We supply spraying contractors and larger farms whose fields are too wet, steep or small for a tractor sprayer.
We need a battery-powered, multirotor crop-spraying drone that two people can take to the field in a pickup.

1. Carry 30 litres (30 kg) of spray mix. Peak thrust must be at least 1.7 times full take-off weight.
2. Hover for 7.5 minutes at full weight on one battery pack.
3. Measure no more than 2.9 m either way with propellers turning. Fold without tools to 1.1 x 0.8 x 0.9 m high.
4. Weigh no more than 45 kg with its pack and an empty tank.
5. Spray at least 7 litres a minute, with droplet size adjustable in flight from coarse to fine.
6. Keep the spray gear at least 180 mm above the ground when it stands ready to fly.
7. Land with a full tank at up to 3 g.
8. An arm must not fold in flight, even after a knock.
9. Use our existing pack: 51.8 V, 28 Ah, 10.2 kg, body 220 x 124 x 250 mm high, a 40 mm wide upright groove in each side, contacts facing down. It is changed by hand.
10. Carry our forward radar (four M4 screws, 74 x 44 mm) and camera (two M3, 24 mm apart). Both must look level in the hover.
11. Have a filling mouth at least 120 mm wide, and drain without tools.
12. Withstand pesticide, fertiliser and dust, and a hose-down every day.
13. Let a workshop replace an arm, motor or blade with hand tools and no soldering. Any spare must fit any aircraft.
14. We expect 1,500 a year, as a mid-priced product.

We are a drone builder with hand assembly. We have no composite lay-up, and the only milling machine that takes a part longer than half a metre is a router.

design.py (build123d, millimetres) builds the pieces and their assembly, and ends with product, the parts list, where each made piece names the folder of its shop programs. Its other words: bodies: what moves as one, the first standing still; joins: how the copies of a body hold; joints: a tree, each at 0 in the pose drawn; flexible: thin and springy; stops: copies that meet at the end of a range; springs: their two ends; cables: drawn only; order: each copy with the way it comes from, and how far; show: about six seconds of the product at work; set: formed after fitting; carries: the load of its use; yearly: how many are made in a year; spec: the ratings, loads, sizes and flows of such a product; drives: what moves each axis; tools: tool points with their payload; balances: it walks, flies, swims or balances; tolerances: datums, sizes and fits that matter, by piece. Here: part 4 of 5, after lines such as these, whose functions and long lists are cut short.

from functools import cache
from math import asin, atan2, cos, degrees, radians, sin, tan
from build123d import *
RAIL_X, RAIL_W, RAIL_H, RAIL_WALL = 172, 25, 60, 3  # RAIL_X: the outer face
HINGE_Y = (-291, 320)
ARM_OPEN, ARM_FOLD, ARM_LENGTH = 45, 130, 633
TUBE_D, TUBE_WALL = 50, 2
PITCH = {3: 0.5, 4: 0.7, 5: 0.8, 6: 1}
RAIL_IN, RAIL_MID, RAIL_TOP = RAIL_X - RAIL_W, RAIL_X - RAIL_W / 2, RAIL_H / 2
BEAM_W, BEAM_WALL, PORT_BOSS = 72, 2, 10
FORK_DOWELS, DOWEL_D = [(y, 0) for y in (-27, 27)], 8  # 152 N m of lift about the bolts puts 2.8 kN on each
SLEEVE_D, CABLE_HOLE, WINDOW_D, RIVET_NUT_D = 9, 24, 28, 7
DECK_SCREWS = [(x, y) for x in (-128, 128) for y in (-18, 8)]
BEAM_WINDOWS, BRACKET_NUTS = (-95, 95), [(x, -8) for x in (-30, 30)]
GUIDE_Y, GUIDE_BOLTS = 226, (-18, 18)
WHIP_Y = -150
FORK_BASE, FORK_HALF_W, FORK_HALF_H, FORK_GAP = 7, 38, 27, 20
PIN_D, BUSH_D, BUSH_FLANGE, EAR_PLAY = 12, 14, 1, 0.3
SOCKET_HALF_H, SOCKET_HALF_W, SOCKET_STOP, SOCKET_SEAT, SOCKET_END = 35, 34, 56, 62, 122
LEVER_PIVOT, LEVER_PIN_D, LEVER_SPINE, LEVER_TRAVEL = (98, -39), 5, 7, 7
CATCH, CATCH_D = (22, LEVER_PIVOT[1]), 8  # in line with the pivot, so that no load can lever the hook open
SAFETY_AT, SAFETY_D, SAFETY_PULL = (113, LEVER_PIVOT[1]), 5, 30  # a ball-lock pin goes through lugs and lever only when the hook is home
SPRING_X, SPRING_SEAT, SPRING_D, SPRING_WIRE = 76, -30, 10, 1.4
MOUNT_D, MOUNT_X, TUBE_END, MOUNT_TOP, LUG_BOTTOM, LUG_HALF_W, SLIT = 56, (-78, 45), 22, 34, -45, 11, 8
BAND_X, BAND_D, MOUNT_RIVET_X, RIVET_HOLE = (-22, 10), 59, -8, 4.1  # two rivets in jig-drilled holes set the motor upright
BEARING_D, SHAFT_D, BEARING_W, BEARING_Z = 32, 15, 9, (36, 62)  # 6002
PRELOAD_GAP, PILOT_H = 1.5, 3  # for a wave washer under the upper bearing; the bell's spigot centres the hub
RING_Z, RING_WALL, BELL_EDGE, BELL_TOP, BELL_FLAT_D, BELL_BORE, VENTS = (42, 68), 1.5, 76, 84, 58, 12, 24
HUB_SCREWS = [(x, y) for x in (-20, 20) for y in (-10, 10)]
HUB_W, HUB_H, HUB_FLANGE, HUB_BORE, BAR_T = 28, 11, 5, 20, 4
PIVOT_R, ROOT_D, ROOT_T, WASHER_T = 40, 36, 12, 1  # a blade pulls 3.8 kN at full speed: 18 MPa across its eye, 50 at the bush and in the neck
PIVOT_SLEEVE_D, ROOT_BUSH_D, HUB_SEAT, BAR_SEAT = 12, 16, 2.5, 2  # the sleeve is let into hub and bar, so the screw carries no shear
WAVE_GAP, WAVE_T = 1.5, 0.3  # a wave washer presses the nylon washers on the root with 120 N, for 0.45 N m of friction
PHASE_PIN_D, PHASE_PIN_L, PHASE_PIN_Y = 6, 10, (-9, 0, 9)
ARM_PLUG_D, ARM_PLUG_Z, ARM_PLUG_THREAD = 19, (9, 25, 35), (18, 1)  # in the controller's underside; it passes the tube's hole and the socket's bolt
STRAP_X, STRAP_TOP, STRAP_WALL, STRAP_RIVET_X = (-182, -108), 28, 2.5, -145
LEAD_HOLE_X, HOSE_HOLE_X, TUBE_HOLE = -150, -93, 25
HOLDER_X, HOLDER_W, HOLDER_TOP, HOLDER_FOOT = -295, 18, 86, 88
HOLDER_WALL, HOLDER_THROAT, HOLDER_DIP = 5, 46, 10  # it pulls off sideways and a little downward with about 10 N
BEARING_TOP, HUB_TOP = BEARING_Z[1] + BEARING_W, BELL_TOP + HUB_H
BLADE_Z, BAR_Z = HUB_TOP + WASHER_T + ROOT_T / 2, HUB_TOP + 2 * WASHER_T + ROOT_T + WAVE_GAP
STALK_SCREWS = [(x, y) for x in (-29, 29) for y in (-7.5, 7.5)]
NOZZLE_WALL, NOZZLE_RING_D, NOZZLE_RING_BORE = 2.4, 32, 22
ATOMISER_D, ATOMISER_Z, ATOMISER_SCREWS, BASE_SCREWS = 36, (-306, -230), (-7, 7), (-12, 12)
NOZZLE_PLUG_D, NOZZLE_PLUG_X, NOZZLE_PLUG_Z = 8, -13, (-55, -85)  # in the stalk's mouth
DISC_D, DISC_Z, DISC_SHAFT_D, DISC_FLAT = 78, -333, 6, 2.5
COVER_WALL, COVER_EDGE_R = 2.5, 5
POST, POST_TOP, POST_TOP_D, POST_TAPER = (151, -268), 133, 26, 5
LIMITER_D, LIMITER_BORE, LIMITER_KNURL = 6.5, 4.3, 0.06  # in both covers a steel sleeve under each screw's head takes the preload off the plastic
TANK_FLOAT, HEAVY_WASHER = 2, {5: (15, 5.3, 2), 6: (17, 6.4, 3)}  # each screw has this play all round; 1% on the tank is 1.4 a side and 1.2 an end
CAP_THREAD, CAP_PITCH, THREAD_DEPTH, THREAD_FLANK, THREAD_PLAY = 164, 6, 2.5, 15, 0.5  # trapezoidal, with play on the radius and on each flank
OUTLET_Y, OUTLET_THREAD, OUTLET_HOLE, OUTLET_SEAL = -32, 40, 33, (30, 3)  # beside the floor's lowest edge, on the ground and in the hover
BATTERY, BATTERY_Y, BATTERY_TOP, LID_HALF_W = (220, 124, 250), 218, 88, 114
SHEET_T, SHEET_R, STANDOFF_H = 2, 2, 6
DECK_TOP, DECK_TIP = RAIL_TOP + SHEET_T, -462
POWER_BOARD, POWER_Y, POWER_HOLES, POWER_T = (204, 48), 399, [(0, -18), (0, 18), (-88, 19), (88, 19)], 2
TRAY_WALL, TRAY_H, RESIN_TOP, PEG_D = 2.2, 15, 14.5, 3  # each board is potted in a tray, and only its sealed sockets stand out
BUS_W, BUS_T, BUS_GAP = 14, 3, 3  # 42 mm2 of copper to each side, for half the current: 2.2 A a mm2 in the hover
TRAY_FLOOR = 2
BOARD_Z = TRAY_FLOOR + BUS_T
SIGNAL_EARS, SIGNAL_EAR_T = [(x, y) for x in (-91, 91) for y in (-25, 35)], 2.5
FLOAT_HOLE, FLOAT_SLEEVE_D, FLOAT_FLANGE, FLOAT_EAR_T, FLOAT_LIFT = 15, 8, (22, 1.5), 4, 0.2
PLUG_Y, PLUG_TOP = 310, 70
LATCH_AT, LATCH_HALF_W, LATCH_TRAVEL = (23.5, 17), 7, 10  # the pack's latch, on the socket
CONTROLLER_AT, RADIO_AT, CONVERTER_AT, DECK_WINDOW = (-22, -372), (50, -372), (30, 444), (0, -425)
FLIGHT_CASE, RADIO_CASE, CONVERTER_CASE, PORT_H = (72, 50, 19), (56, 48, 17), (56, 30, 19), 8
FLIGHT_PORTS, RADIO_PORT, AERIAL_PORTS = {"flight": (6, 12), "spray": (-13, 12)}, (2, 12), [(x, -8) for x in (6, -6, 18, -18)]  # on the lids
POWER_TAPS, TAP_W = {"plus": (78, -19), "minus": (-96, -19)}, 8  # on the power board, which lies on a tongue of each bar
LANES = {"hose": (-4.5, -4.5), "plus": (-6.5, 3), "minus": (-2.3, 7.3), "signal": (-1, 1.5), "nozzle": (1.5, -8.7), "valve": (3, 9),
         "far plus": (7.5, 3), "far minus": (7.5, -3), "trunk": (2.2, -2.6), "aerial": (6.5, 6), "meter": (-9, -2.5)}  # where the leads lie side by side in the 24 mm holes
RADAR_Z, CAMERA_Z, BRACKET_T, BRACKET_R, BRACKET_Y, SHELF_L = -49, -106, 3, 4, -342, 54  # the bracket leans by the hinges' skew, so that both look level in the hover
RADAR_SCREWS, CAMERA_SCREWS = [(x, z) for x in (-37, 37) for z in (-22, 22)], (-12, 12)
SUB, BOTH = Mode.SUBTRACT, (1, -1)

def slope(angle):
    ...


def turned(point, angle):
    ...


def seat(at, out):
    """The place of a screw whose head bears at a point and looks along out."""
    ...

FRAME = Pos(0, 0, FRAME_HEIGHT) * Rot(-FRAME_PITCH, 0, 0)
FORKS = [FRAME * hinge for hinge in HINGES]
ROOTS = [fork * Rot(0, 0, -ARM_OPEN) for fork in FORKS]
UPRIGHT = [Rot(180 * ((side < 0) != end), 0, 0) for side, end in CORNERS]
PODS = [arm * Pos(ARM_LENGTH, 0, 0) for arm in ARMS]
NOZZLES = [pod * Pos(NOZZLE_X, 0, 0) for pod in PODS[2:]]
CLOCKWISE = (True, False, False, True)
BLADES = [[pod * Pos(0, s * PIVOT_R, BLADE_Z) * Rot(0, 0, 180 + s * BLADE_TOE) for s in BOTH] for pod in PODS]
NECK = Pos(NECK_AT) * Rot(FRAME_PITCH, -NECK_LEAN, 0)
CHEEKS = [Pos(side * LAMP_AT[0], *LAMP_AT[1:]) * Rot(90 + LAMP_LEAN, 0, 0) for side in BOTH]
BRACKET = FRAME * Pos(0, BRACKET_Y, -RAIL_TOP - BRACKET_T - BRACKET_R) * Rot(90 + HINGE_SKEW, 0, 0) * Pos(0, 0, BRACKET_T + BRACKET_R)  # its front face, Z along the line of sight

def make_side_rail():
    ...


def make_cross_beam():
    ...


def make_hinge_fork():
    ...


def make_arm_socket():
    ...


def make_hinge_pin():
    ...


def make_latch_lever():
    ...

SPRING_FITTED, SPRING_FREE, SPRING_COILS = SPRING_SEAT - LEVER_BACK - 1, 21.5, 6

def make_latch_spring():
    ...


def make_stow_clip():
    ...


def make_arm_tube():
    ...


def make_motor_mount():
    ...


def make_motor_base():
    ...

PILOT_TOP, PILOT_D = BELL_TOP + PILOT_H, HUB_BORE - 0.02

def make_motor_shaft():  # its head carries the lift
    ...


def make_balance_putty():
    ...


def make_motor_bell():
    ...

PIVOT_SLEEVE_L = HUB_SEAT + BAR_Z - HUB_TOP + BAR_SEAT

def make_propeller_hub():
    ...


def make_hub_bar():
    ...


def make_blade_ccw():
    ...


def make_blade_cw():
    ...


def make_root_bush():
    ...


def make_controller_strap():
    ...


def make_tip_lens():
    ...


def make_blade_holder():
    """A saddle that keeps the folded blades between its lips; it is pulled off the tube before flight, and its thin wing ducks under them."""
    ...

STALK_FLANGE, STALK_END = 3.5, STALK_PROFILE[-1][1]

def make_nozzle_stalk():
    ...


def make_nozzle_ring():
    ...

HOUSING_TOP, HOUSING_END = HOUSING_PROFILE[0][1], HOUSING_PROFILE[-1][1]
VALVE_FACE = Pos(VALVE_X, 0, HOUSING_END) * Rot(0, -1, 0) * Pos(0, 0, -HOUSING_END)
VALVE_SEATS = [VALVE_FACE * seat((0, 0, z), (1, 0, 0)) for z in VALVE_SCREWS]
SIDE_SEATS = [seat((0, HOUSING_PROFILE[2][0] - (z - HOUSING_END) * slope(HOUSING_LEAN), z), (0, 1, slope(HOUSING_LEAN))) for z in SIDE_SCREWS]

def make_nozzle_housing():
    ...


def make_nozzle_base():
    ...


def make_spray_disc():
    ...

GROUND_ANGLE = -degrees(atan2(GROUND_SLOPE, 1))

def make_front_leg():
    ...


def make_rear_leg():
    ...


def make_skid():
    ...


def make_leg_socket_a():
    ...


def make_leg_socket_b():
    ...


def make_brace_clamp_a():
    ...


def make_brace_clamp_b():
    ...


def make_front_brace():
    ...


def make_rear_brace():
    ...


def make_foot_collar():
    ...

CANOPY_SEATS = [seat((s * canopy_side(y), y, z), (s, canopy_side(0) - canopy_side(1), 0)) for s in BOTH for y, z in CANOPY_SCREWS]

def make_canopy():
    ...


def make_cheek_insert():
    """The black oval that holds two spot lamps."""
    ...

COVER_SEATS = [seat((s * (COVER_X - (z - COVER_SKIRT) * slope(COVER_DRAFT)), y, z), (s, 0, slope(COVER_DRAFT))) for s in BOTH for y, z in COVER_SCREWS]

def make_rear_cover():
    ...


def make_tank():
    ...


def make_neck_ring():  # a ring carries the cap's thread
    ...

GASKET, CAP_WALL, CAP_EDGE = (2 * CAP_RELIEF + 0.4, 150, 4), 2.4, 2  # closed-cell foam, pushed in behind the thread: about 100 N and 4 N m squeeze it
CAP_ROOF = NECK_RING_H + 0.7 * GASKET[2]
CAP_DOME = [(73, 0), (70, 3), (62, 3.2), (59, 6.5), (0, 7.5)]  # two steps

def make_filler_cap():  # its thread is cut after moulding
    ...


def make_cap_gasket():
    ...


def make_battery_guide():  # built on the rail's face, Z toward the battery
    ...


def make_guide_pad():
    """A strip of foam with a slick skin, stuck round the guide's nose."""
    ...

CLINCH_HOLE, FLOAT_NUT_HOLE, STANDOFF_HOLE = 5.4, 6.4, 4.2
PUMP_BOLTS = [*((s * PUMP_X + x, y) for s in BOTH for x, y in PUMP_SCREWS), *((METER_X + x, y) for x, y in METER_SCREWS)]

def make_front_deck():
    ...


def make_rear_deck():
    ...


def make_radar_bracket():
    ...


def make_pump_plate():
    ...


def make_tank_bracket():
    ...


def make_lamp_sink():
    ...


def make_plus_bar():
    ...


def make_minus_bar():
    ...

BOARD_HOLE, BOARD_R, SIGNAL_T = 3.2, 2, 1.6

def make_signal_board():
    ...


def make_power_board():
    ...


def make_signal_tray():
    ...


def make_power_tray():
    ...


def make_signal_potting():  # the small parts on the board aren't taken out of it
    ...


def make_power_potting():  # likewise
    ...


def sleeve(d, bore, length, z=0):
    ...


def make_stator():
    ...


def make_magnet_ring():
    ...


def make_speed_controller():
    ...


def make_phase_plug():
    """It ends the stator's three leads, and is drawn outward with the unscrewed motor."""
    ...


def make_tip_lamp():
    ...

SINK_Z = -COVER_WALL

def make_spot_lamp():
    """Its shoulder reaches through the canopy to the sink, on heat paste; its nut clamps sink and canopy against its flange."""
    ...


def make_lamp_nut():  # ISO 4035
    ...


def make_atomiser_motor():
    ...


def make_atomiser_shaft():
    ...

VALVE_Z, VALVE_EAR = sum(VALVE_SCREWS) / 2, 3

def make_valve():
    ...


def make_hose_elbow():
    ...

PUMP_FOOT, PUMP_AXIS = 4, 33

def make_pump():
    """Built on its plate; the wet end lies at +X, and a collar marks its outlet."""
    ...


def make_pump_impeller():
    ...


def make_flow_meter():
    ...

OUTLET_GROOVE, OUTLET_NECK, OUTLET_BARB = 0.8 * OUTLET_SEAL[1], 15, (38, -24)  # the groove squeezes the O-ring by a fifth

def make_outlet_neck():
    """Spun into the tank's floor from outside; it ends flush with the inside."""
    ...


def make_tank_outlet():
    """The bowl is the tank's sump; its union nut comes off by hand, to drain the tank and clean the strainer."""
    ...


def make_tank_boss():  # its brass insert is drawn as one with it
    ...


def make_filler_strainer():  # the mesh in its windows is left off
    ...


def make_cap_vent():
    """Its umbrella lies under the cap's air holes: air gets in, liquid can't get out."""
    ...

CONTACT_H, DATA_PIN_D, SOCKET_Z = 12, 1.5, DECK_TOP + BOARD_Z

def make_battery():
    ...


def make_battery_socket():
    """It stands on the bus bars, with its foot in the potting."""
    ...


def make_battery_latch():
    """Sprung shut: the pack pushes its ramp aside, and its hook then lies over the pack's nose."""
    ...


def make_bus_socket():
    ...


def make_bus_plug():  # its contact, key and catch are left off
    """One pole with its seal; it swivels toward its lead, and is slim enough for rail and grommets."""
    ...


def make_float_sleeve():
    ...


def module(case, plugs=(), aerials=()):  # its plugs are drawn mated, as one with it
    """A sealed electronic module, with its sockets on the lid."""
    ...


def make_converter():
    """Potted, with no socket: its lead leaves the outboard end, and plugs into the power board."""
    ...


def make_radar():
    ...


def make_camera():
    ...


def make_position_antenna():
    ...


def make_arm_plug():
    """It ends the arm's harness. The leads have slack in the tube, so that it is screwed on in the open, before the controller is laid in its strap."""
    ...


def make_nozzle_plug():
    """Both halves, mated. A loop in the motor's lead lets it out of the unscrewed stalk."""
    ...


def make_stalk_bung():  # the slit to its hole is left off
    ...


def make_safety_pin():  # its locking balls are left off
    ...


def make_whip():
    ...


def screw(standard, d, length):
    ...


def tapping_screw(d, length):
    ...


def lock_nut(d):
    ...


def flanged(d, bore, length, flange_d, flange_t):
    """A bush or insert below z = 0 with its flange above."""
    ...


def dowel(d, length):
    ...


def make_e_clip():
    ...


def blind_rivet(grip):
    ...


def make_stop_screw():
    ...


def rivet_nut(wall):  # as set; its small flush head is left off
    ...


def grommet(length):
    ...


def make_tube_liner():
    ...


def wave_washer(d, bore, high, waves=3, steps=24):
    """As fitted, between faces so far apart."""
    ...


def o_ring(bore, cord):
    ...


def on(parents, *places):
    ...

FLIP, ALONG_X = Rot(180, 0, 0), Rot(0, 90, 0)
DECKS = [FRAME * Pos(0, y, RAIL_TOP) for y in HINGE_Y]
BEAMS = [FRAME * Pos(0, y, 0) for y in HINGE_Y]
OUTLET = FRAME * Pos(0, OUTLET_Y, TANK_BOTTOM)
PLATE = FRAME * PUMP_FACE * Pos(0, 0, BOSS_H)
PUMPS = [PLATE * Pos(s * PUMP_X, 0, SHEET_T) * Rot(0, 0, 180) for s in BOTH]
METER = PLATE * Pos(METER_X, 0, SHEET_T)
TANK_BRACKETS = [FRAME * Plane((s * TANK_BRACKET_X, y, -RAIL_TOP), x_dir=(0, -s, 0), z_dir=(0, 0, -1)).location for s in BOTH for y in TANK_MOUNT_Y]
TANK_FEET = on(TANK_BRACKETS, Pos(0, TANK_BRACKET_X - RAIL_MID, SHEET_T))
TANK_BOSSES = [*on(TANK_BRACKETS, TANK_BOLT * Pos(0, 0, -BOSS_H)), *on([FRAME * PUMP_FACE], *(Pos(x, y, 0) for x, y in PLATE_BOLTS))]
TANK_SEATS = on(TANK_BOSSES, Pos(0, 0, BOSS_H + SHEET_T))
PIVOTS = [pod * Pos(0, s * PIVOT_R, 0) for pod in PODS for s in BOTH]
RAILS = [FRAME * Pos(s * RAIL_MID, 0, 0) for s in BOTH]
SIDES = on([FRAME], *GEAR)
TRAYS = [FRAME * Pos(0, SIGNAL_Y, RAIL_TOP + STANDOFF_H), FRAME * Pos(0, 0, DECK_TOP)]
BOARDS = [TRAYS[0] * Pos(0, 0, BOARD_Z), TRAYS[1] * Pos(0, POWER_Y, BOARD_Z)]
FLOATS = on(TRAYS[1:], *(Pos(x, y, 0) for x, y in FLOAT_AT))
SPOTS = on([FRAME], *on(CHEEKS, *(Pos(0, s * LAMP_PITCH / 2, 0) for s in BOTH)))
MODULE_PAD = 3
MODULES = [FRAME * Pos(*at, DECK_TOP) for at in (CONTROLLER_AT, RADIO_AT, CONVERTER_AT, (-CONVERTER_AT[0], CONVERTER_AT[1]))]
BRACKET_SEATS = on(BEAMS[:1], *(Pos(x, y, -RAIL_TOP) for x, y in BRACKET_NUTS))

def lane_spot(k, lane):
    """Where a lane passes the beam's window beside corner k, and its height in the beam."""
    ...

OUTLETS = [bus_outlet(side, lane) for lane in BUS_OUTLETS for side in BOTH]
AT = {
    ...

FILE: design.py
    "Bearing outer ring": on(PODS, *(Pos(0, 0, z) for z in BEARING_Z)),
    "Bearing inner ring": on(PODS, *(Pos(0, 0, z) for z in BEARING_Z)),
    "Bearing spacer": on(PODS, Pos(0, 0, BEARING_Z[0] + BEARING_W)),
    "Preload washer": on(PODS, Pos(0, 0, BEARING_Z[1] - PRELOAD_GAP)),
    "Stator": PODS,
    "Motor shaft": PODS,
    "Magnet ring": PODS,
    "Motor bell": PODS,
    "Balance putty": PODS,
    "Shaft washer": on(PODS, Pos(0, 0, PILOT_TOP)),
    "Shaft screw": on(PODS, Pos(0, 0, PILOT_TOP + 1.6)),
    "Propeller hub": PODS,
    "Hub screw": on(PODS, *(Pos(x, y, BELL_TOP + HUB_FLANGE) for x, y in HUB_SCREWS)),
    "Pivot sleeve": on(PIVOTS, Pos(0, 0, HUB_TOP - HUB_SEAT)),
    "Friction washer": on(PIVOTS, Pos(0, 0, HUB_TOP), Pos(0, 0, BAR_Z - WAVE_GAP - WASHER_T)),
    "Wave washer": on(PIVOTS, Pos(0, 0, BAR_Z - WAVE_GAP)),
    "Blade CW": [*BLADES[0], *BLADES[3]],
    "Blade CCW": [*BLADES[1], *BLADES[2]],
    "Root bush": [blade for pair in BLADES for blade in pair],
    "Hub bar": on(PODS, Pos(0, 0, BAR_Z)),
    "Pivot screw": on(PIVOTS, Pos(0, 0, BAR_Z + BAR_T)),
    "Blade holder": [PODS[0] * Pos(HOLDER_X, 0, 0) * Rot(0, 0, 180)],
    "Nozzle stalk": NOZZLES,
    "Stalk screw": on(NOZZLES, *(Pos(x, y, LUG_BOTTOM - STALK_FLANGE) * FLIP for x, y in STALK_SCREWS)),
    "Nozzle ring": on(NOZZLES, Pos(0, 0, HOUSING_TOP)),
    "Nozzle housing": NOZZLES,
    "Housing screw": on(NOZZLES, *(Pos(x, 0, STALK_END + NOZZLE_WALL) for x in ATOMISER_SCREWS)),
    "Side screw": on(NOZZLES, *SIDE_SEATS),
    "Atomiser motor": NOZZLES,
    "Atomiser shaft": NOZZLES,
    "Nozzle plug": on(NOZZLES, Pos(NOZZLE_PLUG_X, 0, 0)),
    "Stalk bung": NOZZLES,
    "Nozzle base": NOZZLES,
    "Nozzle base screw": on(NOZZLES, *(Pos(0, y, HOUSING_END - 2.5) * FLIP for y in BASE_SCREWS)),
    "Hose elbow": NOZZLES,
    "Spray disc": NOZZLES,
    "Disc screw": on(NOZZLES, Pos(0, 0, DISC_Z) * FLIP),
    "Valve": on(NOZZLES, VALVE_FACE),
    "Valve screw": on(NOZZLES, *on(VALVE_SEATS, Pos(0, 0, VALVE_EAR))),
    "Front deck": [FRAME * Pos(0, 0, RAIL_TOP)],
    "Rear deck": [FRAME * Pos(0, 0, RAIL_TOP)],
    "Deck screw": on(DECKS, *(Pos(x, y, SHEET_T) for x, y in DECK_SCREWS)),
    "Cable bush": [*on(DECKS, *(Pos(x, 0, SHEET_T) for x in BEAM_WINDOWS)), *on(BEAMS[1:], *(Pos(x, 0, -RAIL_TOP) * FLIP for x in BEAM_WINDOWS)), FRAME * Pos(*DECK_WINDOW, DECK_TOP)],
    "Standoff": on(TRAYS[:1], *(Pos(x, y, -STANDOFF_H) for x, y in SIGNAL_EARS)),
    "Signal tray": TRAYS[:1],
    "Signal board": BOARDS[:1],
    "Signal potting": TRAYS[:1],
    "Board screw": on(TRAYS[:1], *(Pos(x, y, SIGNAL_EAR_T) for x, y in SIGNAL_EARS)),
    "Power tray": TRAYS[1:],
    "Plus bar": on(TRAYS[1:], Pos(0, 0, TRAY_FLOOR)),
    "Minus bar": on(TRAYS[1:], Pos(0, 0, TRAY_FLOOR)),
    "Power board": BOARDS[1:],
    "Tap pin": on(BOARDS[1:], *(Pos(x, y, -BUS_T) for x, y in POWER_TAPS.values())),
    "Bus socket": OUTLETS,
    "Power potting": TRAYS[1:],
    "Bus plug": OUTLETS,
    "Float ring": FLOATS,
    "Float sleeve": on(FLOATS, Pos(0, 0, FLOAT_EAR_T + FLOAT_LIFT)),
    "Float nut": on(FLOATS[2:], Pos(0, 0, -SHEET_T) * FLIP),
    "Damping pad": MODULES,
    "Flight controller": on(MODULES[:1], Pos(0, 0, MODULE_PAD)),
    "Radio module": on(MODULES[1:2], Pos(0, 0, MODULE_PAD)),
    "Converter": [module_at * Pos(0, 0, MODULE_PAD) * Rot(0, 0, 180 * j) for j, module_at in enumerate(MODULES[2:])],
    "Battery socket": [FRAME * Pos(0, PLUG_Y, SOCKET_Z)],
    "Battery latch": [FRAME * Pos(0, PLUG_Y, SOCKET_Z)],
    "Socket screw": on(FLOATS, Pos(0, 0, FLOAT_EAR_T + FLOAT_LIFT + FLOAT_FLANGE[1])),
    "Radar bracket": [BRACKET * Rot(0, 180, 0)],
    "Bracket screw": on(BRACKET_SEATS, Pos(0, 0, -BRACKET_T) * FLIP),
    "Radar": [BRACKET * Pos(0, RADAR_Z, 0)],
    "Radar screw": on([BRACKET], *(Pos(x, RADAR_Z + z, 28) for x, z in RADAR_SCREWS)),
    "Camera": [BRACKET * Pos(0, CAMERA_Z, 0)],
    "Camera screw": on([BRACKET], *(Pos(x, CAMERA_Z, -BRACKET_T) * FLIP for x in CAMERA_SCREWS)),
    "Radio whip": on(RAILS, Pos(0, WHIP_Y, -RAIL_TOP) * FLIP),
    "Canopy": [FRAME],
    "Position antenna": [FRAME * Pos(s * POST[0], POST[1], POST_TOP - COVER_WALL) for s in BOTH],
    "Cheek insert": on([FRAME], *CHEEKS),
    "Spot lamp": SPOTS,
    "Lamp sink": [FRAME * CHEEKS[0] * Pos(0, 0, SINK_Z - SHEET_T), FRAME * CHEEKS[1] * Pos(0, 0, SINK_Z - SHEET_T) * Rot(0, 0, 180)],
    "Lamp nut": on(SPOTS, Pos(0, 0, SINK_Z - SHEET_T) * FLIP),
    "Insert screw": on([FRAME], *on(CHEEKS, Pos(0, 0, -COVER_WALL) * FLIP)),
    "Rear cover": [FRAME],
    "Cover sleeve": on([FRAME], *on([*CANOPY_SEATS, *COVER_SEATS], Pos(0, 0, -COVER_WALL))),
    "Cover screw": on([FRAME], *CANOPY_SEATS, *COVER_SEATS),
    "Clinch nut": [*on([FRAME], *on([*CANOPY_SEATS, *COVER_SEATS], Pos(0, 0, -COVER_WALL - SHEET_T) * FLIP)), *on([BRACKET], *(Pos(x, RADAR_Z + z, -BRACKET_T) * FLIP for x, z in RADAR_SCREWS)),
                   *on([PLATE], *(Pos(x, y, 0) * FLIP for x, y in PUMP_BOLTS))],
    "Tank": [FRAME],
    "Neck ring": [FRAME * NECK],
    "Filler cap": [FRAME * NECK],
    "Cap gasket": [FRAME * NECK * Pos(0, 0, CAP_ROOF - GASKET[2])],
    "Cap vent": [FRAME * NECK * Pos(0, 0, CAP_ROOF + CAP_DOME[-1][1])],
    "Filler strainer": [FRAME * NECK],
    "Outlet neck": [OUTLET],
    "Tank outlet": [OUTLET],
    "Outlet seal": [OUTLET * Pos(0, 0, -OUTLET_NECK - OUTLET_GROOVE / 2)],
    "Tank boss": TANK_BOSSES,
    "Pump plate": [PLATE],
    "Plate screw": on(TANK_SEATS[4:], Pos(0, 0, HEAVY_WASHER[6][2])),
    "Pump": PUMPS,
    "Pump impeller": on(PUMPS, Pos(0, 0, PUMP_AXIS)),
    "Flow meter": [METER],
    "Pump screw": on([PLATE], *(Pos(x, y, SHEET_T + PUMP_FOOT) for x, y in PUMP_BOLTS)),
    "Tank bracket": TANK_BRACKETS,
    "Tank washer": TANK_SEATS,
    "Tank screw": on(TANK_SEATS[:4], Pos(0, 0, HEAVY_WASHER[6][2])),
    "Foot washer": TANK_FEET,
    "Foot screw": on(TANK_FEET, Pos(0, 0, HEAVY_WASHER[5][2])),
    "Battery": [FRAME * Pos(0, BATTERY_Y, 0)],
}


def copies(name, shape):
    return [place * shape for place in AT[name]]


if __name__ == "__main__":
    assembly = Compound(children=[
        *copies("Side rail", make_side_rail()),  # Side rail
        *copies("Cross beam", make_cross_beam()),  # Cross beam
        *copies("Crush sleeve", sleeve(SLEEVE_D, 6.4, RAIL_W)),  # Crush sleeve
        *copies("Rail nut", rivet_nut(RAIL_WALL)),  # Rail nut
        *copies("Beam nut", rivet_nut(BEAM_WALL)),  # Beam nut
        *copies("Hinge fork", make_hinge_fork()),  # Hinge fork
        *copies("Fork dowel", dowel(DOWEL_D, FORK_BASE + RAIL_WALL)),  # Fork dowel
        *copies("Fork bolt", screw("ISO4762", 6, 45)),  # Fork bolt
        *copies("Hinge bush", flanged(BUSH_D, PIN_D, 6, 20, BUSH_FLANGE)),  # Hinge bush
        *copies("Rail bush", grommet(RAIL_WALL)),  # Rail bush
        *copies("Fork bush", grommet(FORK_BASE + RAIL_WALL)),  # Fork bush
        *copies("Catch pin", dowel(CATCH_D, 55)),  # Catch pin
        *copies("Stow clip", make_stow_clip()),  # Stow clip
        *copies("Clip screw", screw("ISO7380", 5, 16)),  # Clip screw
        *copies("Battery guide", make_battery_guide()),  # Battery guide
        *copies("Guide screw", screw("ISO7380", 5, 12)),  # Guide screw
        *copies("Guide pad", make_guide_pad()),  # Guide pad
        *copies("Leg socket A", make_leg_socket_a()),  # Leg socket A
        *copies("Leg socket B", make_leg_socket_b()),  # Leg socket B
        *copies("Leg socket screw", screw("ISO4762", 5, 16)),  # Leg socket screw
        *copies("Front leg", make_front_leg()),  # Front leg
        *copies("Rear leg", make_rear_leg()),  # Rear leg
        *copies("Skid", make_skid()),  # Skid
        *copies("Leg bolt", screw("ISO7380", 5, 40)),  # Leg bolt
        *copies("Leg nut", lock_nut(5)),  # Leg nut
        *copies("Foot collar", make_foot_collar()),  # Foot collar
        *copies("Skid bolt", screw("ISO7380", 4, 35)),  # Skid bolt
        *copies("Skid nut", lock_nut(4)),  # Skid nut
        *copies("Front brace", make_front_brace()),  # Front brace
        *copies("Rear brace", make_rear_brace()),  # Rear brace
        *copies("Brace clamp A", make_brace_clamp_a()),  # Brace clamp A
        *copies("Brace clamp B", make_brace_clamp_b()),  # Brace clamp B
        *copies("Gusset screw", screw("ISO7380", 4, 14)),  # Gusset screw
        *copies("Gusset nut", lock_nut(4)),  # Gusset nut
        *copies("Brace bolt", screw("ISO7380", 4, 35)),  # Brace bolt
        *copies("Brace nut", lock_nut(4)),  # Brace nut
        *copies("Arm socket", make_arm_socket()),  # Arm socket
        *copies("Stop screw", make_stop_screw()),  # Stop screw
        *copies("Hinge pin", make_hinge_pin()),  # Hinge pin
        *copies("Pin clip", make_e_clip()),  # Pin clip
        *copies("Latch lever", make_latch_lever()),  # Latch lever
        *copies("Lever pin", dowel(LEVER_PIN_D, 20)),  # Lever pin
        *copies("Latch spring", make_latch_spring()),  # Latch spring
        *copies("Safety pin", make_safety_pin()),  # Safety pin
        *copies("Arm tube", make_arm_tube()),  # Arm tube
        *copies("Arm plug", make_arm_plug()),  # Arm plug
        *copies("Tube liner", make_tube_liner()),  # Tube liner
        *copies("Socket bolt", screw("ISO4762", 5, 70)),  # Socket bolt
        *copies("Socket nut", lock_nut(5)),  # Socket nut
        *copies("Motor mount", make_motor_mount()),  # Motor mount
        *copies("Pinch screw", screw("ISO4762", 4, 25)),  # Pinch screw
        *copies("Mount rivet", blind_rivet((BAND_D - TUBE_D) / 2 + TUBE_WALL)),  # Mount rivet
        *copies("Speed controller", make_speed_controller()),  # Speed controller
        *copies("Phase plug", make_phase_plug()),  # Phase plug
        *copies("Phase screw", screw("ISO7380", 3, 8)),  # Phase screw
        *copies("Controller strap", make_controller_strap()),  # Controller strap
        *copies("Strap screw", screw("ISO7380", 3, 8)),  # Strap screw
        *copies("Strap rivet", blind_rivet(STRAP_WALL + TUBE_WALL)),  # Strap rivet
        *copies("Tip lens", make_tip_lens()),  # Tip lens
        *copies("Tip lamp", make_tip_lamp()),  # Tip lamp
        *copies("Lens screw", screw("ISO7380", 3, 8)),  # Lens screw
        *copies("Ear screw", screw("ISO7380", 3, 10)),  # Ear screw
        *copies("Motor base", make_motor_base()),  # Motor base
        *copies("Base screw", screw("ISO4762", 4, 12)),  # Base screw
        *copies("Bearing outer ring", sleeve(BEARING_D, 21, BEARING_W)),  # Bearing outer ring
        *copies("Bearing inner ring", sleeve(20.4, SHAFT_D, BEARING_W)),  # Bearing inner ring
        *copies("Bearing spacer", sleeve(20, SHAFT_D + 0.1, BEARING_Z[1] - BEARING_Z[0] - BEARING_W)),  # Bearing spacer
        *copies("Preload washer", wave_washer(31.5, 26.5, PRELOAD_GAP)),  # Preload washer
        *copies("Stator", make_stator()),  # Stator
        *copies("Motor shaft", make_motor_shaft()),  # Motor shaft
        *copies("Magnet ring", make_magnet_ring()),  # Magnet ring
        *copies("Motor bell", make_motor_bell()),  # Motor bell
        *copies("Balance putty", make_balance_putty()),  # Balance putty
        *copies("Shaft washer", sleeve(18, 6.4, 1.6)),  # Shaft washer
        *copies("Shaft screw", screw("ISO4762", 6, 12)),  # Shaft screw
        *copies("Propeller hub", make_propeller_hub()),  # Propeller hub
        *copies("Hub screw", screw("ISO4762", 4, 12)),  # Hub screw
        *copies("Pivot sleeve", sleeve(PIVOT_SLEEVE_D, 6.2, PIVOT_SLEEVE_L)),  # Pivot sleeve
        *copies("Friction washer", sleeve(24, 13, WASHER_T)),  # Friction washer
        *copies("Wave washer", wave_washer(24, 13, WAVE_GAP)),  # Wave washer
        *copies("Blade CW", make_blade_cw()),  # Blade CW
        *copies("Blade CCW", make_blade_ccw()),  # Blade CCW
        *copies("Root bush", make_root_bush()),  # Root bush
        *copies("Hub bar", make_hub_bar()),  # Hub bar
        *copies("Pivot screw", screw("ISO7380", 6, 30)),  # Pivot screw
        *copies("Blade holder", make_blade_holder()),  # Blade holder
        *copies("Nozzle stalk", make_nozzle_stalk()),  # Nozzle stalk
        *copies("Stalk screw", screw("ISO4762", 3, 10)),  # Stalk screw
        *copies("Nozzle ring", make_nozzle_ring()),  # Nozzle ring
        *copies("Nozzle housing", make_nozzle_housing()),  # Nozzle housing
        *copies("Housing screw", screw("ISO4762", 3, 50)),  # Housing screw
        *copies("Side screw", screw("ISO7380", 3, 8)),  # Side screw
        *copies("Atomiser motor", make_atomiser_motor()),  # Atomiser motor
        *copies("Atomiser shaft", make_atomiser_shaft()),  # Atomiser shaft
        *copies("Nozzle plug", make_nozzle_plug()),  # Nozzle plug
        *copies("Stalk bung", make_stalk_bung()),  # Stalk bung
        *copies("Nozzle base", make_nozzle_base()),  # Nozzle base
        *copies("Nozzle base screw", screw("ISO7380", 3, 16)),  # Nozzle base screw
        *copies("Hose elbow", make_hose_elbow()),  # Hose elbow
        *copies("Spray disc", make_spray_disc()),  # Spray disc
        *copies("Disc screw", screw("ISO7380", 3, 8)),  # Disc screw
        *copies("Valve", make_valve()),  # Valve
        *copies("Valve screw", tapping_screw(2.2, 9.5)),  # Valve screw
        *copies("Front deck", make_front_deck()),  # Front deck
        *copies("Rear deck", make_rear_deck()),  # Rear deck
        *copies("Deck screw", screw("ISO7380", 5, 12)),  # Deck screw
        *copies("Cable bush", grommet(5)),  # Cable bush
        *copies("Standoff", sleeve(STANDOFF_HOLE, 3, STANDOFF_H)),  # Standoff
        *copies("Signal tray", make_signal_tray()),  # Signal tray
        *copies("Signal board", make_signal_board()),  # Signal board
        *copies("Signal potting", make_signal_potting()),  # Signal potting
        *copies("Power tray", make_power_tray()),  # Power tray
        *copies("Plus bar", make_plus_bar()),  # Plus bar
        *copies("Minus bar", make_minus_bar()),  # Minus bar
        *copies("Power board", make_power_board()),  # Power board
        *copies("Tap pin", dowel(PEG_D, BUS_T + POWER_T)),  # Tap pin
        *copies("Bus socket", make_bus_socket()),  # Bus socket
        *copies("Power potting", make_power_potting()),  # Power potting
        *copies("Bus plug", make_bus_plug()),  # Bus plug
        *copies("Float ring", sleeve(FLOAT_HOLE + 0.3, FLOAT_SLEEVE_D, FLOAT_EAR_T)),  # Float ring
        *copies("Float sleeve", make_float_sleeve()),  # Float sleeve
        *copies("Float nut", flanged(FLOAT_NUT_HOLE, 5, 0.9, 8.7, 2)),  # Float nut
        *copies("Board screw", screw("ISO7380", 3, 8)),  # Board screw
        *copies("Damping pad", Solid.make_box(44, 26, MODULE_PAD, Plane((-22, -13, 0)))),  # Damping pad
        *copies("Flight controller", module(FLIGHT_CASE, FLIGHT_PORTS.values())),  # Flight controller
        *copies("Radio module", module(RADIO_CASE, [RADIO_PORT], AERIAL_PORTS)),  # Radio module
        *copies("Converter", make_converter()),  # Converter
        *copies("Battery socket", make_battery_socket()),  # Battery socket
        *copies("Battery latch", make_battery_latch()),  # Battery latch
        *copies("Socket screw", screw("ISO7380", 5, 16)),  # Socket screw
        *copies("Radar bracket", make_radar_bracket()),  # Radar bracket
        *copies("Bracket screw", screw("ISO7380", 5, 12)),  # Bracket screw
        *copies("Radar", make_radar()),  # Radar
        *copies("Radar screw", screw("ISO7380", 4, 35)),  # Radar screw
        *copies("Camera", make_camera()),  # Camera
        *copies("Camera screw", screw("ISO7380", 3, 10)),  # Camera screw
        *copies("Radio whip", make_whip()),  # Radio whip
        *copies("Canopy", make_canopy()),  # Canopy
        *copies("Position antenna", make_position_antenna()),  # Position antenna
        *copies("Cheek insert", make_cheek_insert()),  # Cheek insert
        *copies("Spot lamp", make_spot_lamp()),  # Spot lamp
        *copies("Lamp sink", make_lamp_sink()),  # Lamp sink
        *copies("Lamp nut", make_lamp_nut()),  # Lamp nut
        *copies("Insert screw", tapping_screw(2.9, 9.5)),  # Insert screw
        *copies("Rear cover", make_rear_cover()),  # Rear cover
        *copies("Cover sleeve", sleeve(LIMITER_D + LIMITER_KNURL, LIMITER_BORE, COVER_WALL)),  # Cover sleeve
        *copies("Cover screw", screw("ISO7380", 4, 8)),  # Cover screw
        *copies("Clinch nut", flanged(CLINCH_HOLE, 4, 0.9, 7.9, 2)),  # Clinch nut
        *copies("Tank", make_tank()),  # Tank
        *copies("Neck ring", make_neck_ring()),  # Neck ring
        *copies("Filler cap", make_filler_cap()),  # Filler cap
        *copies("Cap gasket", make_cap_gasket()),  # Cap gasket
        *copies("Cap vent", make_cap_vent()),  # Cap vent
        *copies("Filler strainer", make_filler_strainer()),  # Filler strainer
        *copies("Outlet neck", make_outlet_neck()),  # Outlet neck
        *copies("Tank outlet", make_tank_outlet()),  # Tank outlet
        *copies("Outlet seal", o_ring(*OUTLET_SEAL)),  # Outlet seal
        *copies("Tank boss", make_tank_boss()),  # Tank boss
        *copies("Pump plate", make_pump_plate()),  # Pump plate
        *copies("Plate screw", screw("ISO7380", 6, 12)),  # Plate screw
        *copies("Pump", make_pump()),  # Pump
        *copies("Pump impeller", make_pump_impeller()),  # Pump impeller
        *copies("Flow meter", make_flow_meter()),  # Flow meter
        *copies("Pump screw", screw("ISO7380", 4, 8)),  # Pump screw
        *copies("Tank bracket", make_tank_bracket()),  # Tank bracket
        *copies("Tank washer", sleeve(*HEAVY_WASHER[6])),  # Tank washer
        *copies("Tank screw", screw("ISO7380", 6, 12)),  # Tank screw
        *copies("Foot washer", sleeve(*HEAVY_WASHER[5])),  # Foot washer
        *copies("Foot screw", screw("ISO7380", 5, 12)),  # Foot screw
        *copies("Battery", make_battery()),  # Battery
    ])


# ---------------------------------------------------------------- the product
BAR, CAST, SHEET = "aluminium 6061-T6", "aluminium A380", "aluminium 5052-H32"
NYLON = "PA6-GF30"
TRAY_GRADE, POTTING = "PBT-GF30 V0", "clear two-part polyurethane potting resin, 70 Shore A, V0"
PACK_SOCKET = "blade battery socket 60 V 400 A, 600 A for 10 s, spark-proof, with guide pins, four data pins, solder posts and sprung latch"
CLIP_GRADE = "TPU"  # a hard grade, 74 Shore D: the jaws hold a folded arm with about 50 N
BLACK, GREY, PLASTIC, BLUE = "#1c1d20 paint", "#303134 paint", "#1e1f22 plastic", "#2f8fdc plastic"
PATCH = "with nylon locking patch"  # DIN 267-28, on screws too short to keep their preload; unlike a liquid lock it doesn't crack the covers
ANODISED, BLACKENED = "#1c1d20 anodised", "blackened steel"
ARM_NAMES = ["front left", "front right", "rear left", "rear right"]
UP, DOWN, OUT, IN = (0, 0, 1), (0, 0, -1), (1, 0, 0), (-1, 0, 0)
BLADE_RANGE = [(-1.8, 228.5), (-1.8, 238.5)]  # from the other blade round to the hub
HOLDER_OFF = (0, *turned((1, 0), -HOLDER_DIP))


def thread(d, start, end, pitch=None, male=False):
    return {"male": male, "d": d, "pitch": pitch or PITCH[d], "from": list(start), "to": list(end)}


def point(place, *at):
    return [round(v, 3) for v in (place * Pos(*at)).position]


def way(place, direction):
    return [round(v, 6) for v in (place * Pos(direction)).position - place.position]


def share(name, k=0, of=1):
    """The copies of a piece that belong to the k-th of several like units."""
    each = len(AT[name]) // of
    return [f"{name}-{k * each + j + 1}" for j in range(each)]


def shares(names, k, of):
    return [copy for name in names.split(", ") for copy in share(name, k, of)]


def numbers(name, first, last):
    return [f"{name}-{n}" for n in range(first, last + 1)]


def place_of(copy):
    name, _, number = copy.rpartition("-")
    return AT[name][int(number) - 1]


def put(names, direction=UP, travel=60, place=None):
    """One step a copy; it comes from a direction in its own coordinates, or in those of place."""
    return [{"put": [copy], "from": way(place or place_of(copy), direction), "travel": travel} for copy in (share(names) if isinstance(names, str) else names)]


def unit(names, place, direction, travel):
    return [{"put": names, "from": way(place, direction), "travel": travel}]

def poured(names):
    return [{"put": [copy], "in_place": "poured"} for copy in names]


def group(name, steps, place, direction, travel):
    return [{"group": name, "steps": steps}, *unit([f"@{name}"], place, direction, travel)]


def blades(k):
    return share("Blade CW" if CLOCKWISE[k] else "Blade CCW", k // 2, 2)


def paired(first, second, how):
    """Joins each copy of first to its share of second."""
    return [[a, b, how] for k, a in enumerate(first) for b in second[k * len(second) // len(first):(k + 1) * len(second) // len(first)]]


# Bodies and joints
bodies, joints, stops, springs, drives = {"frame": share("Side rail")}, [], [], [], []
for k, name in enumerate(ARM_NAMES):
    arm, latch, pin, rotor, root, pod = f"{name} arm", f"{name} latch", f"{name} safety pin", f"{name} rotor", ROOTS[k], PODS[k]
    bodies[arm] = shares("Arm socket, Stop screw, Hinge pin, Pin clip, Lever pin, Latch spring, Arm tube, Tube liner, Socket bolt, Socket nut, Motor mount, Pinch screw, Mount rivet, Speed controller, Controller strap, Strap screw, Strap rivet, "
                         "Tip lens, Tip lamp, Lens screw, Ear screw, Motor base, Base screw, Bearing outer ring, Preload washer, Stator, Arm plug, Phase plug, Phase screw", k, 4)
    bodies[latch], bodies[pin] = share("Latch lever", k, 4), share("Safety pin", k, 4)
    bodies[rotor] = shares("Motor shaft, Bearing inner ring, Bearing spacer, Magnet ring, Motor bell, Balance putty, Shaft washer, Shaft screw, Propeller hub, Hub screw, Pivot sleeve, Friction washer, Wave washer, Hub bar, Pivot screw", k, 4)
    joints += [
        {"name": f"{name} fold", "type": "hinge", "on": "frame", "moves": arm, "at": point(root, 0, 0, 0), "axis": way(root, UP), "range": [0, ARM_FOLD], "after": {pin: SAFETY_PULL, latch: LEVER_TRAVEL}, "holds_by": [f"Latch lever-{k + 1}", f"Catch pin-{k + 1}"]},
        {"name": latch, "type": "hinge", "on": arm, "moves": latch, "at": point(root, *LEVER_PIVOT, 0), "axis": way(root, DOWN), "range": [0, LEVER_TRAVEL], "after": {pin: SAFETY_PULL}},
        {"name": pin, "type": "slide", "on": arm, "moves": pin, "at": point(root, *SAFETY_AT, 0), "axis": way(pod, UP), "range": [0, SAFETY_PULL], "loose": True},
        {"name": rotor, "type": "hinge", "on": arm, "moves": rotor, "at": point(pod, 0, 0, BEARING_Z[1]), "axis": way(pod, DOWN if CLOCKWISE[k] else UP)}]
    stops += [{"joint": f"{name} fold", "at": 0, "between": [f"Stop screw-{2 * k + 1}", f"Hinge fork-{k + 1}"]}, {"joint": f"{name} fold", "at": ARM_FOLD, "between": [f"Arm tube-{k + 1}", f"Stow clip-{k + 1}"]},
              {"joint": latch, "at": 0, "between": [f"Latch lever-{k + 1}", f"Catch pin-{k + 1}"]}, {"joint": latch, "at": LEVER_TRAVEL, "between": [f"Latch lever-{k + 1}", f"Arm socket-{k + 1}"]}]
    springs.append({"copy": f"Latch spring-{k + 1}", "from": [arm, point(root, SPRING_X, SPRING_SEAT, 0)], "to": [latch, point(root, SPRING_X, SPRING_SEAT - SPRING_FITTED, 0)]})
    drives.append({"joint": rotor, "by": [f"Stator-{k + 1}", f"Magnet ring-{k + 1}"], "rated": 8.5, "peak": 15.9, "speed": 3300 * 6, "brake": False})  # 80 and 150 A at 0.106 N m an ampere
    for j, copy in enumerate(blades(k)):
        blade = f"{name} blade {j + 1}"
        bodies[blade] = [copy, f"Root bush-{2 * k + j + 1}"]
        joints.append({"name": blade, "type": "hinge", "on": rotor, "moves": blade, "at": point(BLADES[k][j], 0, 0, 0), "axis": way(pod, (DOWN, UP)[j]), "range": list(BLADE_RANGE[j != CLOCKWISE[k]]),
                       "holds_by": [f"Friction washer-{4 * k + 2 * j + 2}", copy]})
for k, name in enumerate(("left", "right")):
    arm, disc, pump = f"rear {name} arm", f"{name} disc", f"{name} pump"
    bodies[arm] += shares("Nozzle stalk, Stalk screw, Nozzle ring, Nozzle housing, Housing screw, Side screw, Atomiser motor, Nozzle plug, Stalk bung, Nozzle base, Nozzle base screw, Hose elbow, Valve, Valve screw", k, 2)
    bodies[disc] = shares("Atomiser shaft, Spray disc, Disc screw", k, 2)
    bodies[pump] = share("Pump impeller", k, 2)
    joints += [{"name": disc, "type": "hinge", "on": arm, "moves": disc, "at": point(NOZZLES[k], 0, 0, ATOMISER_Z[0]), "axis": way(NOZZLES[k], UP)},
               {"name": pump, "type": "hinge", "on": "frame", "moves": pump, "at": point(PUMPS[k], 0, 0, PUMP_AXIS), "axis": way(PUMPS[k], OUT)}]
    drives += [{"joint": disc, "by": [f"Atomiser motor-{k + 1}", f"Atomiser shaft-{k + 1}"], "rated": 0.05, "peak": 0.12, "speed": 15000 * 6, "brake": False},  # 4 L/min up to 4,700 rpm, 1.2 L/min at full speed
               {"joint": pump, "by": [f"Pump-{k + 1}", f"Pump impeller-{k + 1}"], "rated": 0.09, "peak": 0.2, "speed": 8000 * 6, "brake": False}]
bodies.update({"cap": ["Filler cap-1", "Cap gasket-1", "Cap vent-1"], "battery": ["Battery-1"], "battery latch": ["Battery latch-1"], "blade holder": ["Blade holder-1"]})
joints += [
    {"name": "cap", "type": "screw", "on": "frame", "moves": "cap", "at": point(FRAME * NECK, 0, 0, 0), "axis": way(FRAME * NECK, UP), "pitch": CAP_PITCH, "range": [0, 1080], "comes_out": True},
    {"name": "battery", "type": "slide", "on": "frame", "moves": "battery", "at": point(FRAME, 0, BATTERY_Y, 0), "axis": way(FRAME, UP), "range": [0, 280], "comes_out": True, "after": {"battery latch": LATCH_TRAVEL}, "holds_by": "hand"},  # lifted by its handle
    {"name": "battery latch", "type": "hinge", "on": "frame", "moves": "battery latch", "at": point(place_of("Battery socket-1"), 0, *LATCH_AT), "axis": way(FRAME, IN), "range": [0, LATCH_TRAVEL],
     "holds_by": ["Battery latch-1", "Battery socket-1"]},  # by the unit's own spring
    {"name": "blade holder", "type": "slide", "on": "front left arm", "moves": "blade holder", "at": point(PODS[0], HOLDER_X, 0, 0), "axis": way(place_of("Blade holder-1"), HOLDER_OFF), "range": [0, 140], "loose": True}]
stops.append({"joint": "battery", "at": 0, "between": ["Battery-1", "Battery guide-1"]})

BARS = ["Plus bar-1", "Minus bar-1"]

# Screws without a patch are set in their tapped holes and rivet nuts with threadlocker, and bearings, bushes and dowels with retaining compound; these are not listed as glue
joins = [
    *paired(share("Side rail"), share("Rail nut"), "stake"), *paired(share("Cross beam"), share("Beam nut"), "stake"),
    *paired(share("Side rail") * 2, share("Rail bush"), "press"), *paired(share("Hinge fork"), share("Fork bush"), "press"), *paired(share("Arm tube"), share("Tube liner"), "glue"),
    *paired(["Front deck-1", "Rear deck-1", "Cross beam-2"], numbers("Cable bush", 1, 6), "press"), ["Front deck-1", "Cable bush-7", "press"],
    *paired(share("Hinge fork"), share("Hinge bush"), "press"), *paired(share("Hinge fork"), share("Catch pin"), "press"), *paired(share("Hinge fork"), share("Fork dowel"), "press"), *paired(share("Arm socket"), share("Lever pin"), "press"),
    *paired(share("Arm socket"), share("Arm tube"), "glue"), *paired(share("Motor mount"), share("Arm tube"), "clamp"), *paired(share("Tip lens"), share("Tip lamp"), "glue"),
    *paired(share("Motor base"), share("Bearing outer ring")[::2], "press"), *paired(share("Motor shaft"), share("Bearing inner ring"), "press"),
    *paired([copy for k in range(4) for copy in blades(k)], share("Root bush"), "overmould"), *paired(share("Motor base"), share("Stator"), "glue"), *paired(share("Motor bell"), share("Magnet ring"), "glue"),
    *paired(share("Motor bell"), share("Balance putty"), "glue"), *paired(share("Battery guide"), share("Guide pad"), "glue"), *paired(share("Stalk bung") * 2, [*share("Nozzle stalk"), *share("Nozzle plug")], "press"),
    *([f"{leg}-{k + 1}", f"Foot collar-{2 * k + j + 1}", "press"] for k in (0, 1) for j, leg in enumerate(("Front leg", "Rear leg"))),
    *paired(["Front deck-1"], share("Standoff"), "press"), *paired(["Front deck-1", "Rear deck-1", "Radar bracket-1"], numbers("Clinch nut", 1, 12), "press"), *paired(["Pump plate-1"], numbers("Clinch nut", 13, 22), "press"),  # clinched
    *paired(["Rear deck-1"], share("Float nut"), "press"), *paired(["Power tray-1"], share("Float ring"), "press"), *paired(share("Bus socket"), share("Bus plug"), "press"),
    *paired(["Minus bar-1", "Plus bar-1"], share("Bus socket"), "solder"), *paired(BARS, share("Tap pin"), "solder"), *paired(["Power board-1"], share("Tap pin"), "solder"), *paired(["Battery socket-1"], BARS, "solder"),
    *paired(["Power potting-1"], ["Power tray-1", *BARS, "Power board-1", "Battery socket-1", *share("Bus socket")], "glue"), *paired(["Signal potting-1"], ["Signal tray-1", "Signal board-1"], "glue"),
    *paired(share("Damping pad"), ["Front deck-1"] * 2 + ["Rear deck-1"] * 2, "glue"), *paired(share("Damping pad"), ["Flight controller-1", "Radio module-1", *share("Converter")], "glue"),
    *paired(["Canopy-1"], share("Position antenna"), "glue"), *paired(["Canopy-1", "Rear cover-1"], share("Cover sleeve"), "press"), *paired(["Filler cap-1"], ["Cap gasket-1", "Cap vent-1"], "press"),
    *paired(["Tank-1"], ["Neck ring-1", "Outlet neck-1", *share("Tank boss")], "weld"), ["Filler strainer-1", "Neck ring-1", "rests"]]


# Order of assembly
def gear_steps(k):
    along = seat((0, 0, 0), (*turned((1, 0), GROUND_ANGLE), 0))
    side, sockets = SIDES[k] * along, (["Leg socket A-1", "Leg socket B-2"], ["Leg socket B-1", "Leg socket A-2"])[k]
    steps = [*put([f"Skid-{k + 1}"]),
             *group(f"front leg {k + 1}", [*put([f"Front leg-{k + 1}"]), *put([f"Foot collar-{2 * k + 1}"], UP, 80)], side, DOWN, 80),
             *group(f"rear leg {k + 1}", [*put([f"Rear leg-{k + 1}"]), *put([f"Foot collar-{2 * k + 2}"], DOWN, 80)], side, UP, 80),
             *put(shares("Skid bolt, Skid nut", k, 2)), *put(sockets, DOWN), *put([f"{name}-{n + 1}" for name in ("Leg bolt", "Leg nut") for n in (k, k + 2)])]
    return [*group(f"landing gear {k + 1}", steps, FRAME, DOWN, 60), *put(share("Leg socket screw", k, 2), travel=25)]


def nozzle_steps(k):
    mine, place = lambda names: shares(names, k, 2), NOZZLES[k]
    steps = [*put(mine("Nozzle stalk")), *put(mine("Nozzle ring, Nozzle housing"), DOWN), *unit(mine("Atomiser motor, Atomiser shaft"), place, DOWN, 120), *put(mine("Housing screw"), UP, 200), *put(mine("Side screw")),
             *group(f"bung {k + 1}", put(mine("Nozzle plug, Stalk bung")), place, UP, 50),
             *put(mine("Nozzle base"), DOWN), *put(mine("Nozzle base screw")), *put(mine("Hose elbow"), OUT), *put(mine("Spray disc"), DOWN), *put(mine("Disc screw")), *put(mine("Valve"), OUT), *put(mine("Valve screw"))]
    return [*group(f"nozzle {k + 1}", steps, place, DOWN, 40), *put(mine("Stalk screw"), travel=15)]


def motor_steps(k):
    """A motor is built on the bench, balanced in two planes with its hub on, and run, before it goes on its arm."""
    mine, pod = lambda names: shares(names, k, 4), PODS[k]
    lower, upper = (list(pair) for pair in zip(mine("Bearing outer ring"), mine("Bearing inner ring")))
    rotor = [*put(mine("Motor bell")), *put(mine("Magnet ring"), DOWN), *put(mine("Propeller hub, Hub screw")), *put(mine("Balance putty"), DOWN)]
    steps = [*put(mine("Motor base")), *group(f"shaft {k + 1}", [*put(mine("Motor shaft")), *unit(lower, pod, UP, 60)], pod, DOWN, 60),  # no press force crosses the balls
             *put(mine("Bearing spacer, Preload washer")), *unit(upper, pod, UP, 30), *put(mine("Stator")), *group(f"bell {k + 1}", rotor, pod, UP, 60), *put(mine("Shaft washer, Shaft screw"))]
    plugged_in = {"put": mine("Phase plug"), "path": [way(pod, (PHASE_PIN_L + 2, 0, 0)), way(pod, (0, 0, 40))]}  # before the motor is screwed down, so that it can give way on its short leads
    return [*group(f"motor {k + 1}", steps, pod, UP, 40), plugged_in, *put(mine("Phase screw"), travel=15), *put(mine("Base screw"))]


def arm_steps(k):
    mine, pod = lambda names: shares(names, k, 4), PODS[k]
    steps = [*put(mine("Arm socket")), *put(mine("Stop screw"), travel=20), *put(mine("Arm tube"), OUT, 80), *put(mine("Tube liner"), travel=20), *put(mine("Socket bolt, Socket nut"), travel=80),
             *put(mine("Latch spring")), *put(mine("Latch lever"), (0, -1, 0)), *put(mine("Lever pin")), *put(mine("Controller strap"), DOWN, 70), *put(mine("Strap rivet")),
             *group(f"controller {k + 1}", [*put(mine("Speed controller")), *put(mine("Arm plug"), DOWN, 30)], pod, UP, 40), *put(mine("Strap screw")), *put(mine("Motor mount"), OUT, 120), *put(mine("Pinch screw, Mount rivet")),
             *group(f"lamp {k + 1}", [*put(mine("Tip lens")), *put(mine("Tip lamp"), DOWN)], pod, OUT, 30), *put(mine("Lens screw, Ear screw")), *motor_steps(k), *(nozzle_steps(k - 2) if k > 1 else [])]
    return [*group(f"arm {k + 1}", steps, pod, OUT, 120), *put(mine("Hinge pin"), UP, 90), *put(mine("Pin clip"), IN, 25), *put(mine("Catch pin"), UP, 70, pod), *put(mine("Safety pin"), UP, SAFETY_PULL)]  # then the stop screws are set until the hook drops right in and its pin goes through


def propeller_steps(k):
    """Its two blades are a pair: matched by their moments, trimmed, and only renewed together."""
    washers, moulded = share("Friction washer", k, 4), list(zip(blades(k), share("Root bush", k, 4)))
    return [*put([*share("Pivot sleeve", k, 4), *washers[::2]]), *(step for blade, bush in (moulded if CLOCKWISE[k] else moulded[::-1]) for step in group(blade.lower(), put([bush, blade]), PODS[k], UP, 60)),
            *put([*washers[1::2], *shares("Wave washer, Hub bar, Pivot screw", k, 4)])]


def rail_steps(k):
    return group(f"rail {k + 1}", [*put([f"Side rail-{k + 1}"]), *put(share("Rail bush")[k::2], travel=20)], FRAME, (OUT, IN)[k], 60)


order = [
    *put(["Cross beam-1"]), *rail_steps(0), *put(["Cross beam-2"], IN, 60), *rail_steps(1),
    *put("Rail nut", DOWN), *put("Beam nut", DOWN), *put("Crush sleeve"), *put("Hinge fork", OUT), *put("Fork dowel", travel=140), *put("Fork bolt", travel=140), *put("Fork bush", travel=30), *put("Hinge bush"),
    *put("Stow clip", OUT), *put("Clip screw"), *put("Battery guide"), *put("Guide screw"), *put("Guide pad", travel=20), *gear_steps(0), *gear_steps(1),
    *put(share("Brace clamp B")[::2], DOWN, 30), *put(share("Brace clamp A")[1::2], UP, 30), *put(["Front brace-1", "Rear brace-1"], UP, 30), *put(share("Brace clamp A")[::2], UP, 30), *put(share("Brace clamp B")[1::2], DOWN, 30),
    *put("Gusset screw"), *put("Brace bolt"), *put("Gusset nut"), *put("Brace nut"),
    *(step for k in range(4) for step in arm_steps(k)),
    *group("front deck", [*put("Front deck"), *put("Standoff", DOWN), *put(numbers("Clinch nut", 1, 4), travel=20)], FRAME, UP, 60),
    *group("rear deck", [*put("Rear deck"), *put([*numbers("Clinch nut", 5, 8), *share("Float nut")], travel=20)], FRAME, UP, 60),
    *put("Deck screw"), *put("Cable bush", travel=20),
    *group("signal unit", [*put("Signal tray"), *put("Signal board"), *poured(share("Signal potting"))], FRAME, UP, 60), *put("Board screw"),  # both units are tested before they are potted
    *group("power unit", [*put("Power tray"), *group("bus", [*put(BARS[:1]), *unit(["Battery socket-1", "Battery latch-1"], FRAME, UP, 30), *put(BARS[1:], DOWN), *put("Bus socket"), *put("Tap pin"), *put("Power board")], FRAME, UP, 40),
                          *poured(share("Power potting")), *put("Float ring")], FRAME, UP, 60), *put("Float sleeve"), *put("Socket screw"), *put("Bus plug", travel=20),
    *put("Damping pad"), *put("Flight controller"), *put("Radio module"), *put("Converter"),
    *group("sensors", [*put("Radar bracket"), *put(numbers("Clinch nut", 9, 12)), *put("Radar"), *put("Radar screw"), *put("Camera"), *put("Camera screw")], FRAME, DOWN, 40), *put("Bracket screw"), *put("Radio whip"),
    *group("tank", [*put("Tank"), *put("Neck ring"), *put("Outlet neck", DOWN), *put("Tank boss"), *group("outlet", [*put("Tank outlet"), *put("Outlet seal")], FRAME, DOWN, 60),
                    *group("pump plate", [*put("Pump plate"), *put(numbers("Clinch nut", 13, 22)), *(step for k in (0, 1) for step in unit(shares("Pump, Pump impeller", k, 2), PLATE, UP, 40)), *put("Flow meter"), *put("Pump screw")], PLATE, UP, 30),
                    *put(share("Tank washer", 1, 2), travel=20), *put("Plate screw")], FRAME, UP, 400),
    *put("Tank bracket", travel=20), *put("Foot washer", travel=20), *put("Foot screw", travel=20), *put(share("Tank washer", 0, 2), travel=10), *put("Tank screw", travel=15),  # the feet are tightened last, where they have come to lie
    *group("canopy", [*put("Canopy"), *put(share("Cover sleeve", 0, 2), travel=15), *put("Position antenna", DOWN, 200), *(step for k in (0, 1) for step in group(f"cheek {k + 1}", [*put(share("Cheek insert", k, 2)), *put(share("Spot lamp", k, 2), DOWN)], FRAME * CHEEKS[k], UP, 140)),
                      *put("Insert screw", travel=15), *put("Lamp sink", DOWN, 15), *put("Lamp nut", travel=15)], FRAME, (0, -1, 0), 330),
    *group("rear cover", [*put("Rear cover"), *put(share("Cover sleeve", 1, 2), travel=15)], FRAME, UP, 100), *put("Cover screw", travel=15),
    *(step for k in range(4) for step in propeller_steps(k)), *put("Blade holder", HOLDER_OFF, 140),
    *put("Filler strainer", UP, 130), {"group": "cap", "steps": [*put("Filler cap"), *put("Cap gasket", DOWN), *put("Cap vent", DOWN)]}, {**unit(["@cap"], FRAME * NECK, UP, 30)[0], "lead": CAP_PITCH, "at": point(FRAME * NECK, 0, 0, 0)},
    {**put("Battery", UP, 300)[0], "aside": {"Battery latch-1": way(FRAME, (0, 4.8, 0))}}]

# Supply rails
#   51.8 V, 185 A in the hover and 510 A for seconds: pack, blade socket, and two copper bars in the potted power tray; from their eight keyed sockets two 10 AWG leads to the plug under each speed controller
#     (46 A in the hover and 126 A for seconds; three 8 AWG phase leads on a plug to its stator, 12 V of its own to its tip lamp).
#     The power board is soldered on the bars and carries no motor current. Only two fuses meet its tap: 3 A for the flight converter, and 15 A (it breaks 10 kA) for the other 7.5 A, the capacitors and the suppressor;
#     behind that one a 3 A fuse guards each pump, each atomiser and the service converter.
#   12 V for flight, 5 A: the left converter, and the left trunk to the signal board; it feeds the flight controller's first input.
#   12 V for service, 5 A: the right converter; each by a fuse of its own, both valves (a MOSFET and a freewheel diode each) and the flow meter, and through the right trunk
#     the radar, the camera, the four spot lamps (a MOSFET) and the flight controller's second input.
#   Neither rail feeds the other. The radio draws from both, through a fuse and a diode each; a resistor on the flight side holds a short in it to 3.5 A, which that converter bears.
#   Each speed controller has its own PWM line. They share one CAN bus with the pack, which reports its cells' voltages, current, temperature and charge through the socket's data pins,
#     so that the flight controller warns and lands in time; pumps, atomisers, meter and radar have a second, isolated bus.
#   The plugs are sealed, and their size keys them: on the power board 8 ways for 51.8 V, 6 for 12 V, 4 for a speed controller, 3 for the pack, 2 for a valve.
#   An arm's harness stays on the airframe: controller, tip lamp, atomiser and valve unplug at the pod, and the hose pulls off the valve's barb.
#   The motors have no brakes or encoders, and there is no stop button: the radio disarms them, as does its loss on the ground, and the pack's switch cuts all.
#   Cable ties at each grommet, the plugs on the boards, and hose clips are not drawn
RED_LEAD, BLACK_LEAD, HOSE = "#b3201b rubber", "black rubber", "#26272a rubber"
PHASE_LEAD, POWER_LEAD, SIGNAL_LEAD, THIN_LEAD, HOSE_D, PUMP_HOSE_D, PLUG_H = 6.5, 5.5, 4, 2.5, 8, 12, 14
cables = []


def via(place, *points, body="frame"):
    return [(body, (place * Pos(p)).position) for p in points]


def lay(d, corners, finish=BLACK_LEAD):
    """A cable through corners, each rounded to a little over three diameters."""
    legs = [b[1] - a[1] for a, b in zip(corners, corners[1:])]
    wanted = [0, *(d * max(0.8, 3.2 * slope(a.get_angle(b) / 2)) for a, b in zip(legs, legs[1:])), 0]
    through = []
    for k, leg in enumerate(legs):
        fit, along = min(1, leg.length / (wanted[k] + wanted[k + 1] + 0.01)), leg.normalized()
        marks = [(corners[k][0], corners[k][1] + along * wanted[k] * fit), (corners[k + 1][0], corners[k + 1][1] - along * wanted[k + 1] * fit)]
        through += [[body, [round(v, 2) for v in at], [round(v, 4) for v in along]] for body, at in marks[:1 + ((marks[1][1] - marks[0][1]).length > 1)]]
    cables.append({"d": d, "finish": finish, "through": through})


OVERHEAD = (72, 68)  # the height at which leads cross the signal unit and the power unit


def plugged(board, at, rise=0):
    """Upward out of a plug on a board."""
    low = (RAIL_TOP + STANDOFF_H, DECK_TOP)[board] + BOARD_Z
    return via(BOARDS[board], (*at, (SIGNAL_T, POWER_T)[board] + PLUG_H), (*at, OVERHEAD[board] - low + rise))


def window(k, lane, *heights):
    """In line with the beam's window beside corner k."""
    x, y, z = lane_spot(k, lane)
    return via(FRAME, *((x, y, z if height is None else height) for height in heights))


def along_rail(side, lane, x, z):
    """From the rear beam to the front one inside a rail, between the sleeves."""
    rear, front = (window(2 * end + (side < 0), lane, None)[0][1] for end in (1, 0))
    (_, y0, z0), (_, y1, z1) = ((FRAME.inverse() * Pos(p)).position for p in (rear, front))
    return via(FRAME, *((side * x, y, h) for y, h in ((y0, z - 2.5), (HINGE_Y[1] - 60, z - 7.5), (GUIDE_Y - 20, z), (HINGE_Y[0] + 110, z), (HINGE_Y[0] + 60, z + 7), (y1, z + 5))))


PLUG_PINS = {"minus": -5.8, "plus": 0, "signal": 5}  # across the arm plug's face
SLACK = [(180 + 48 * n, 16 * (-1) ** n) for n in range(5)]  # waves in the tube, which let that plug be drawn 40 mm out


def in_root(k, *points):
    return via(ROOTS[k], *points, body=f"{ARM_NAMES[k]} arm")


def round_pin(k, lane):
    """On the side that the arm folds to, so that folding gives slack."""
    y, z = LANES[lane]
    return [*via(FORKS[k], (-44, y, z), (-17, y + 15.5, z)), *in_root(k, (-9, y + 17, z))]


def through_hinge(k, lane):
    y, z = LANES[lane]
    return [*round_pin(k, lane), *in_root(k, (40, y + 12.5, z), (SOCKET_END + 10, y + 12.5, z))]


def in_pod(k, *points):
    return via(PODS[k], *points, body=f"{ARM_NAMES[k]} arm")


def to_controller(k, lane):
    """In waves along the side of the tube that is free of the hose, and up into the plug."""
    y, (_, flip, _) = PLUG_PINS[lane], point(UPRIGHT[k], 0, 1, 0)
    return [*in_root(k, *((u, flip * y - 3, flip * z) for u, z in SLACK)), *in_pod(k, (LEAD_HOLE_X - 45, y, -9), (LEAD_HOLE_X, y, -9), (LEAD_HOLE_X, y, ARM_PLUG_Z[0]))]
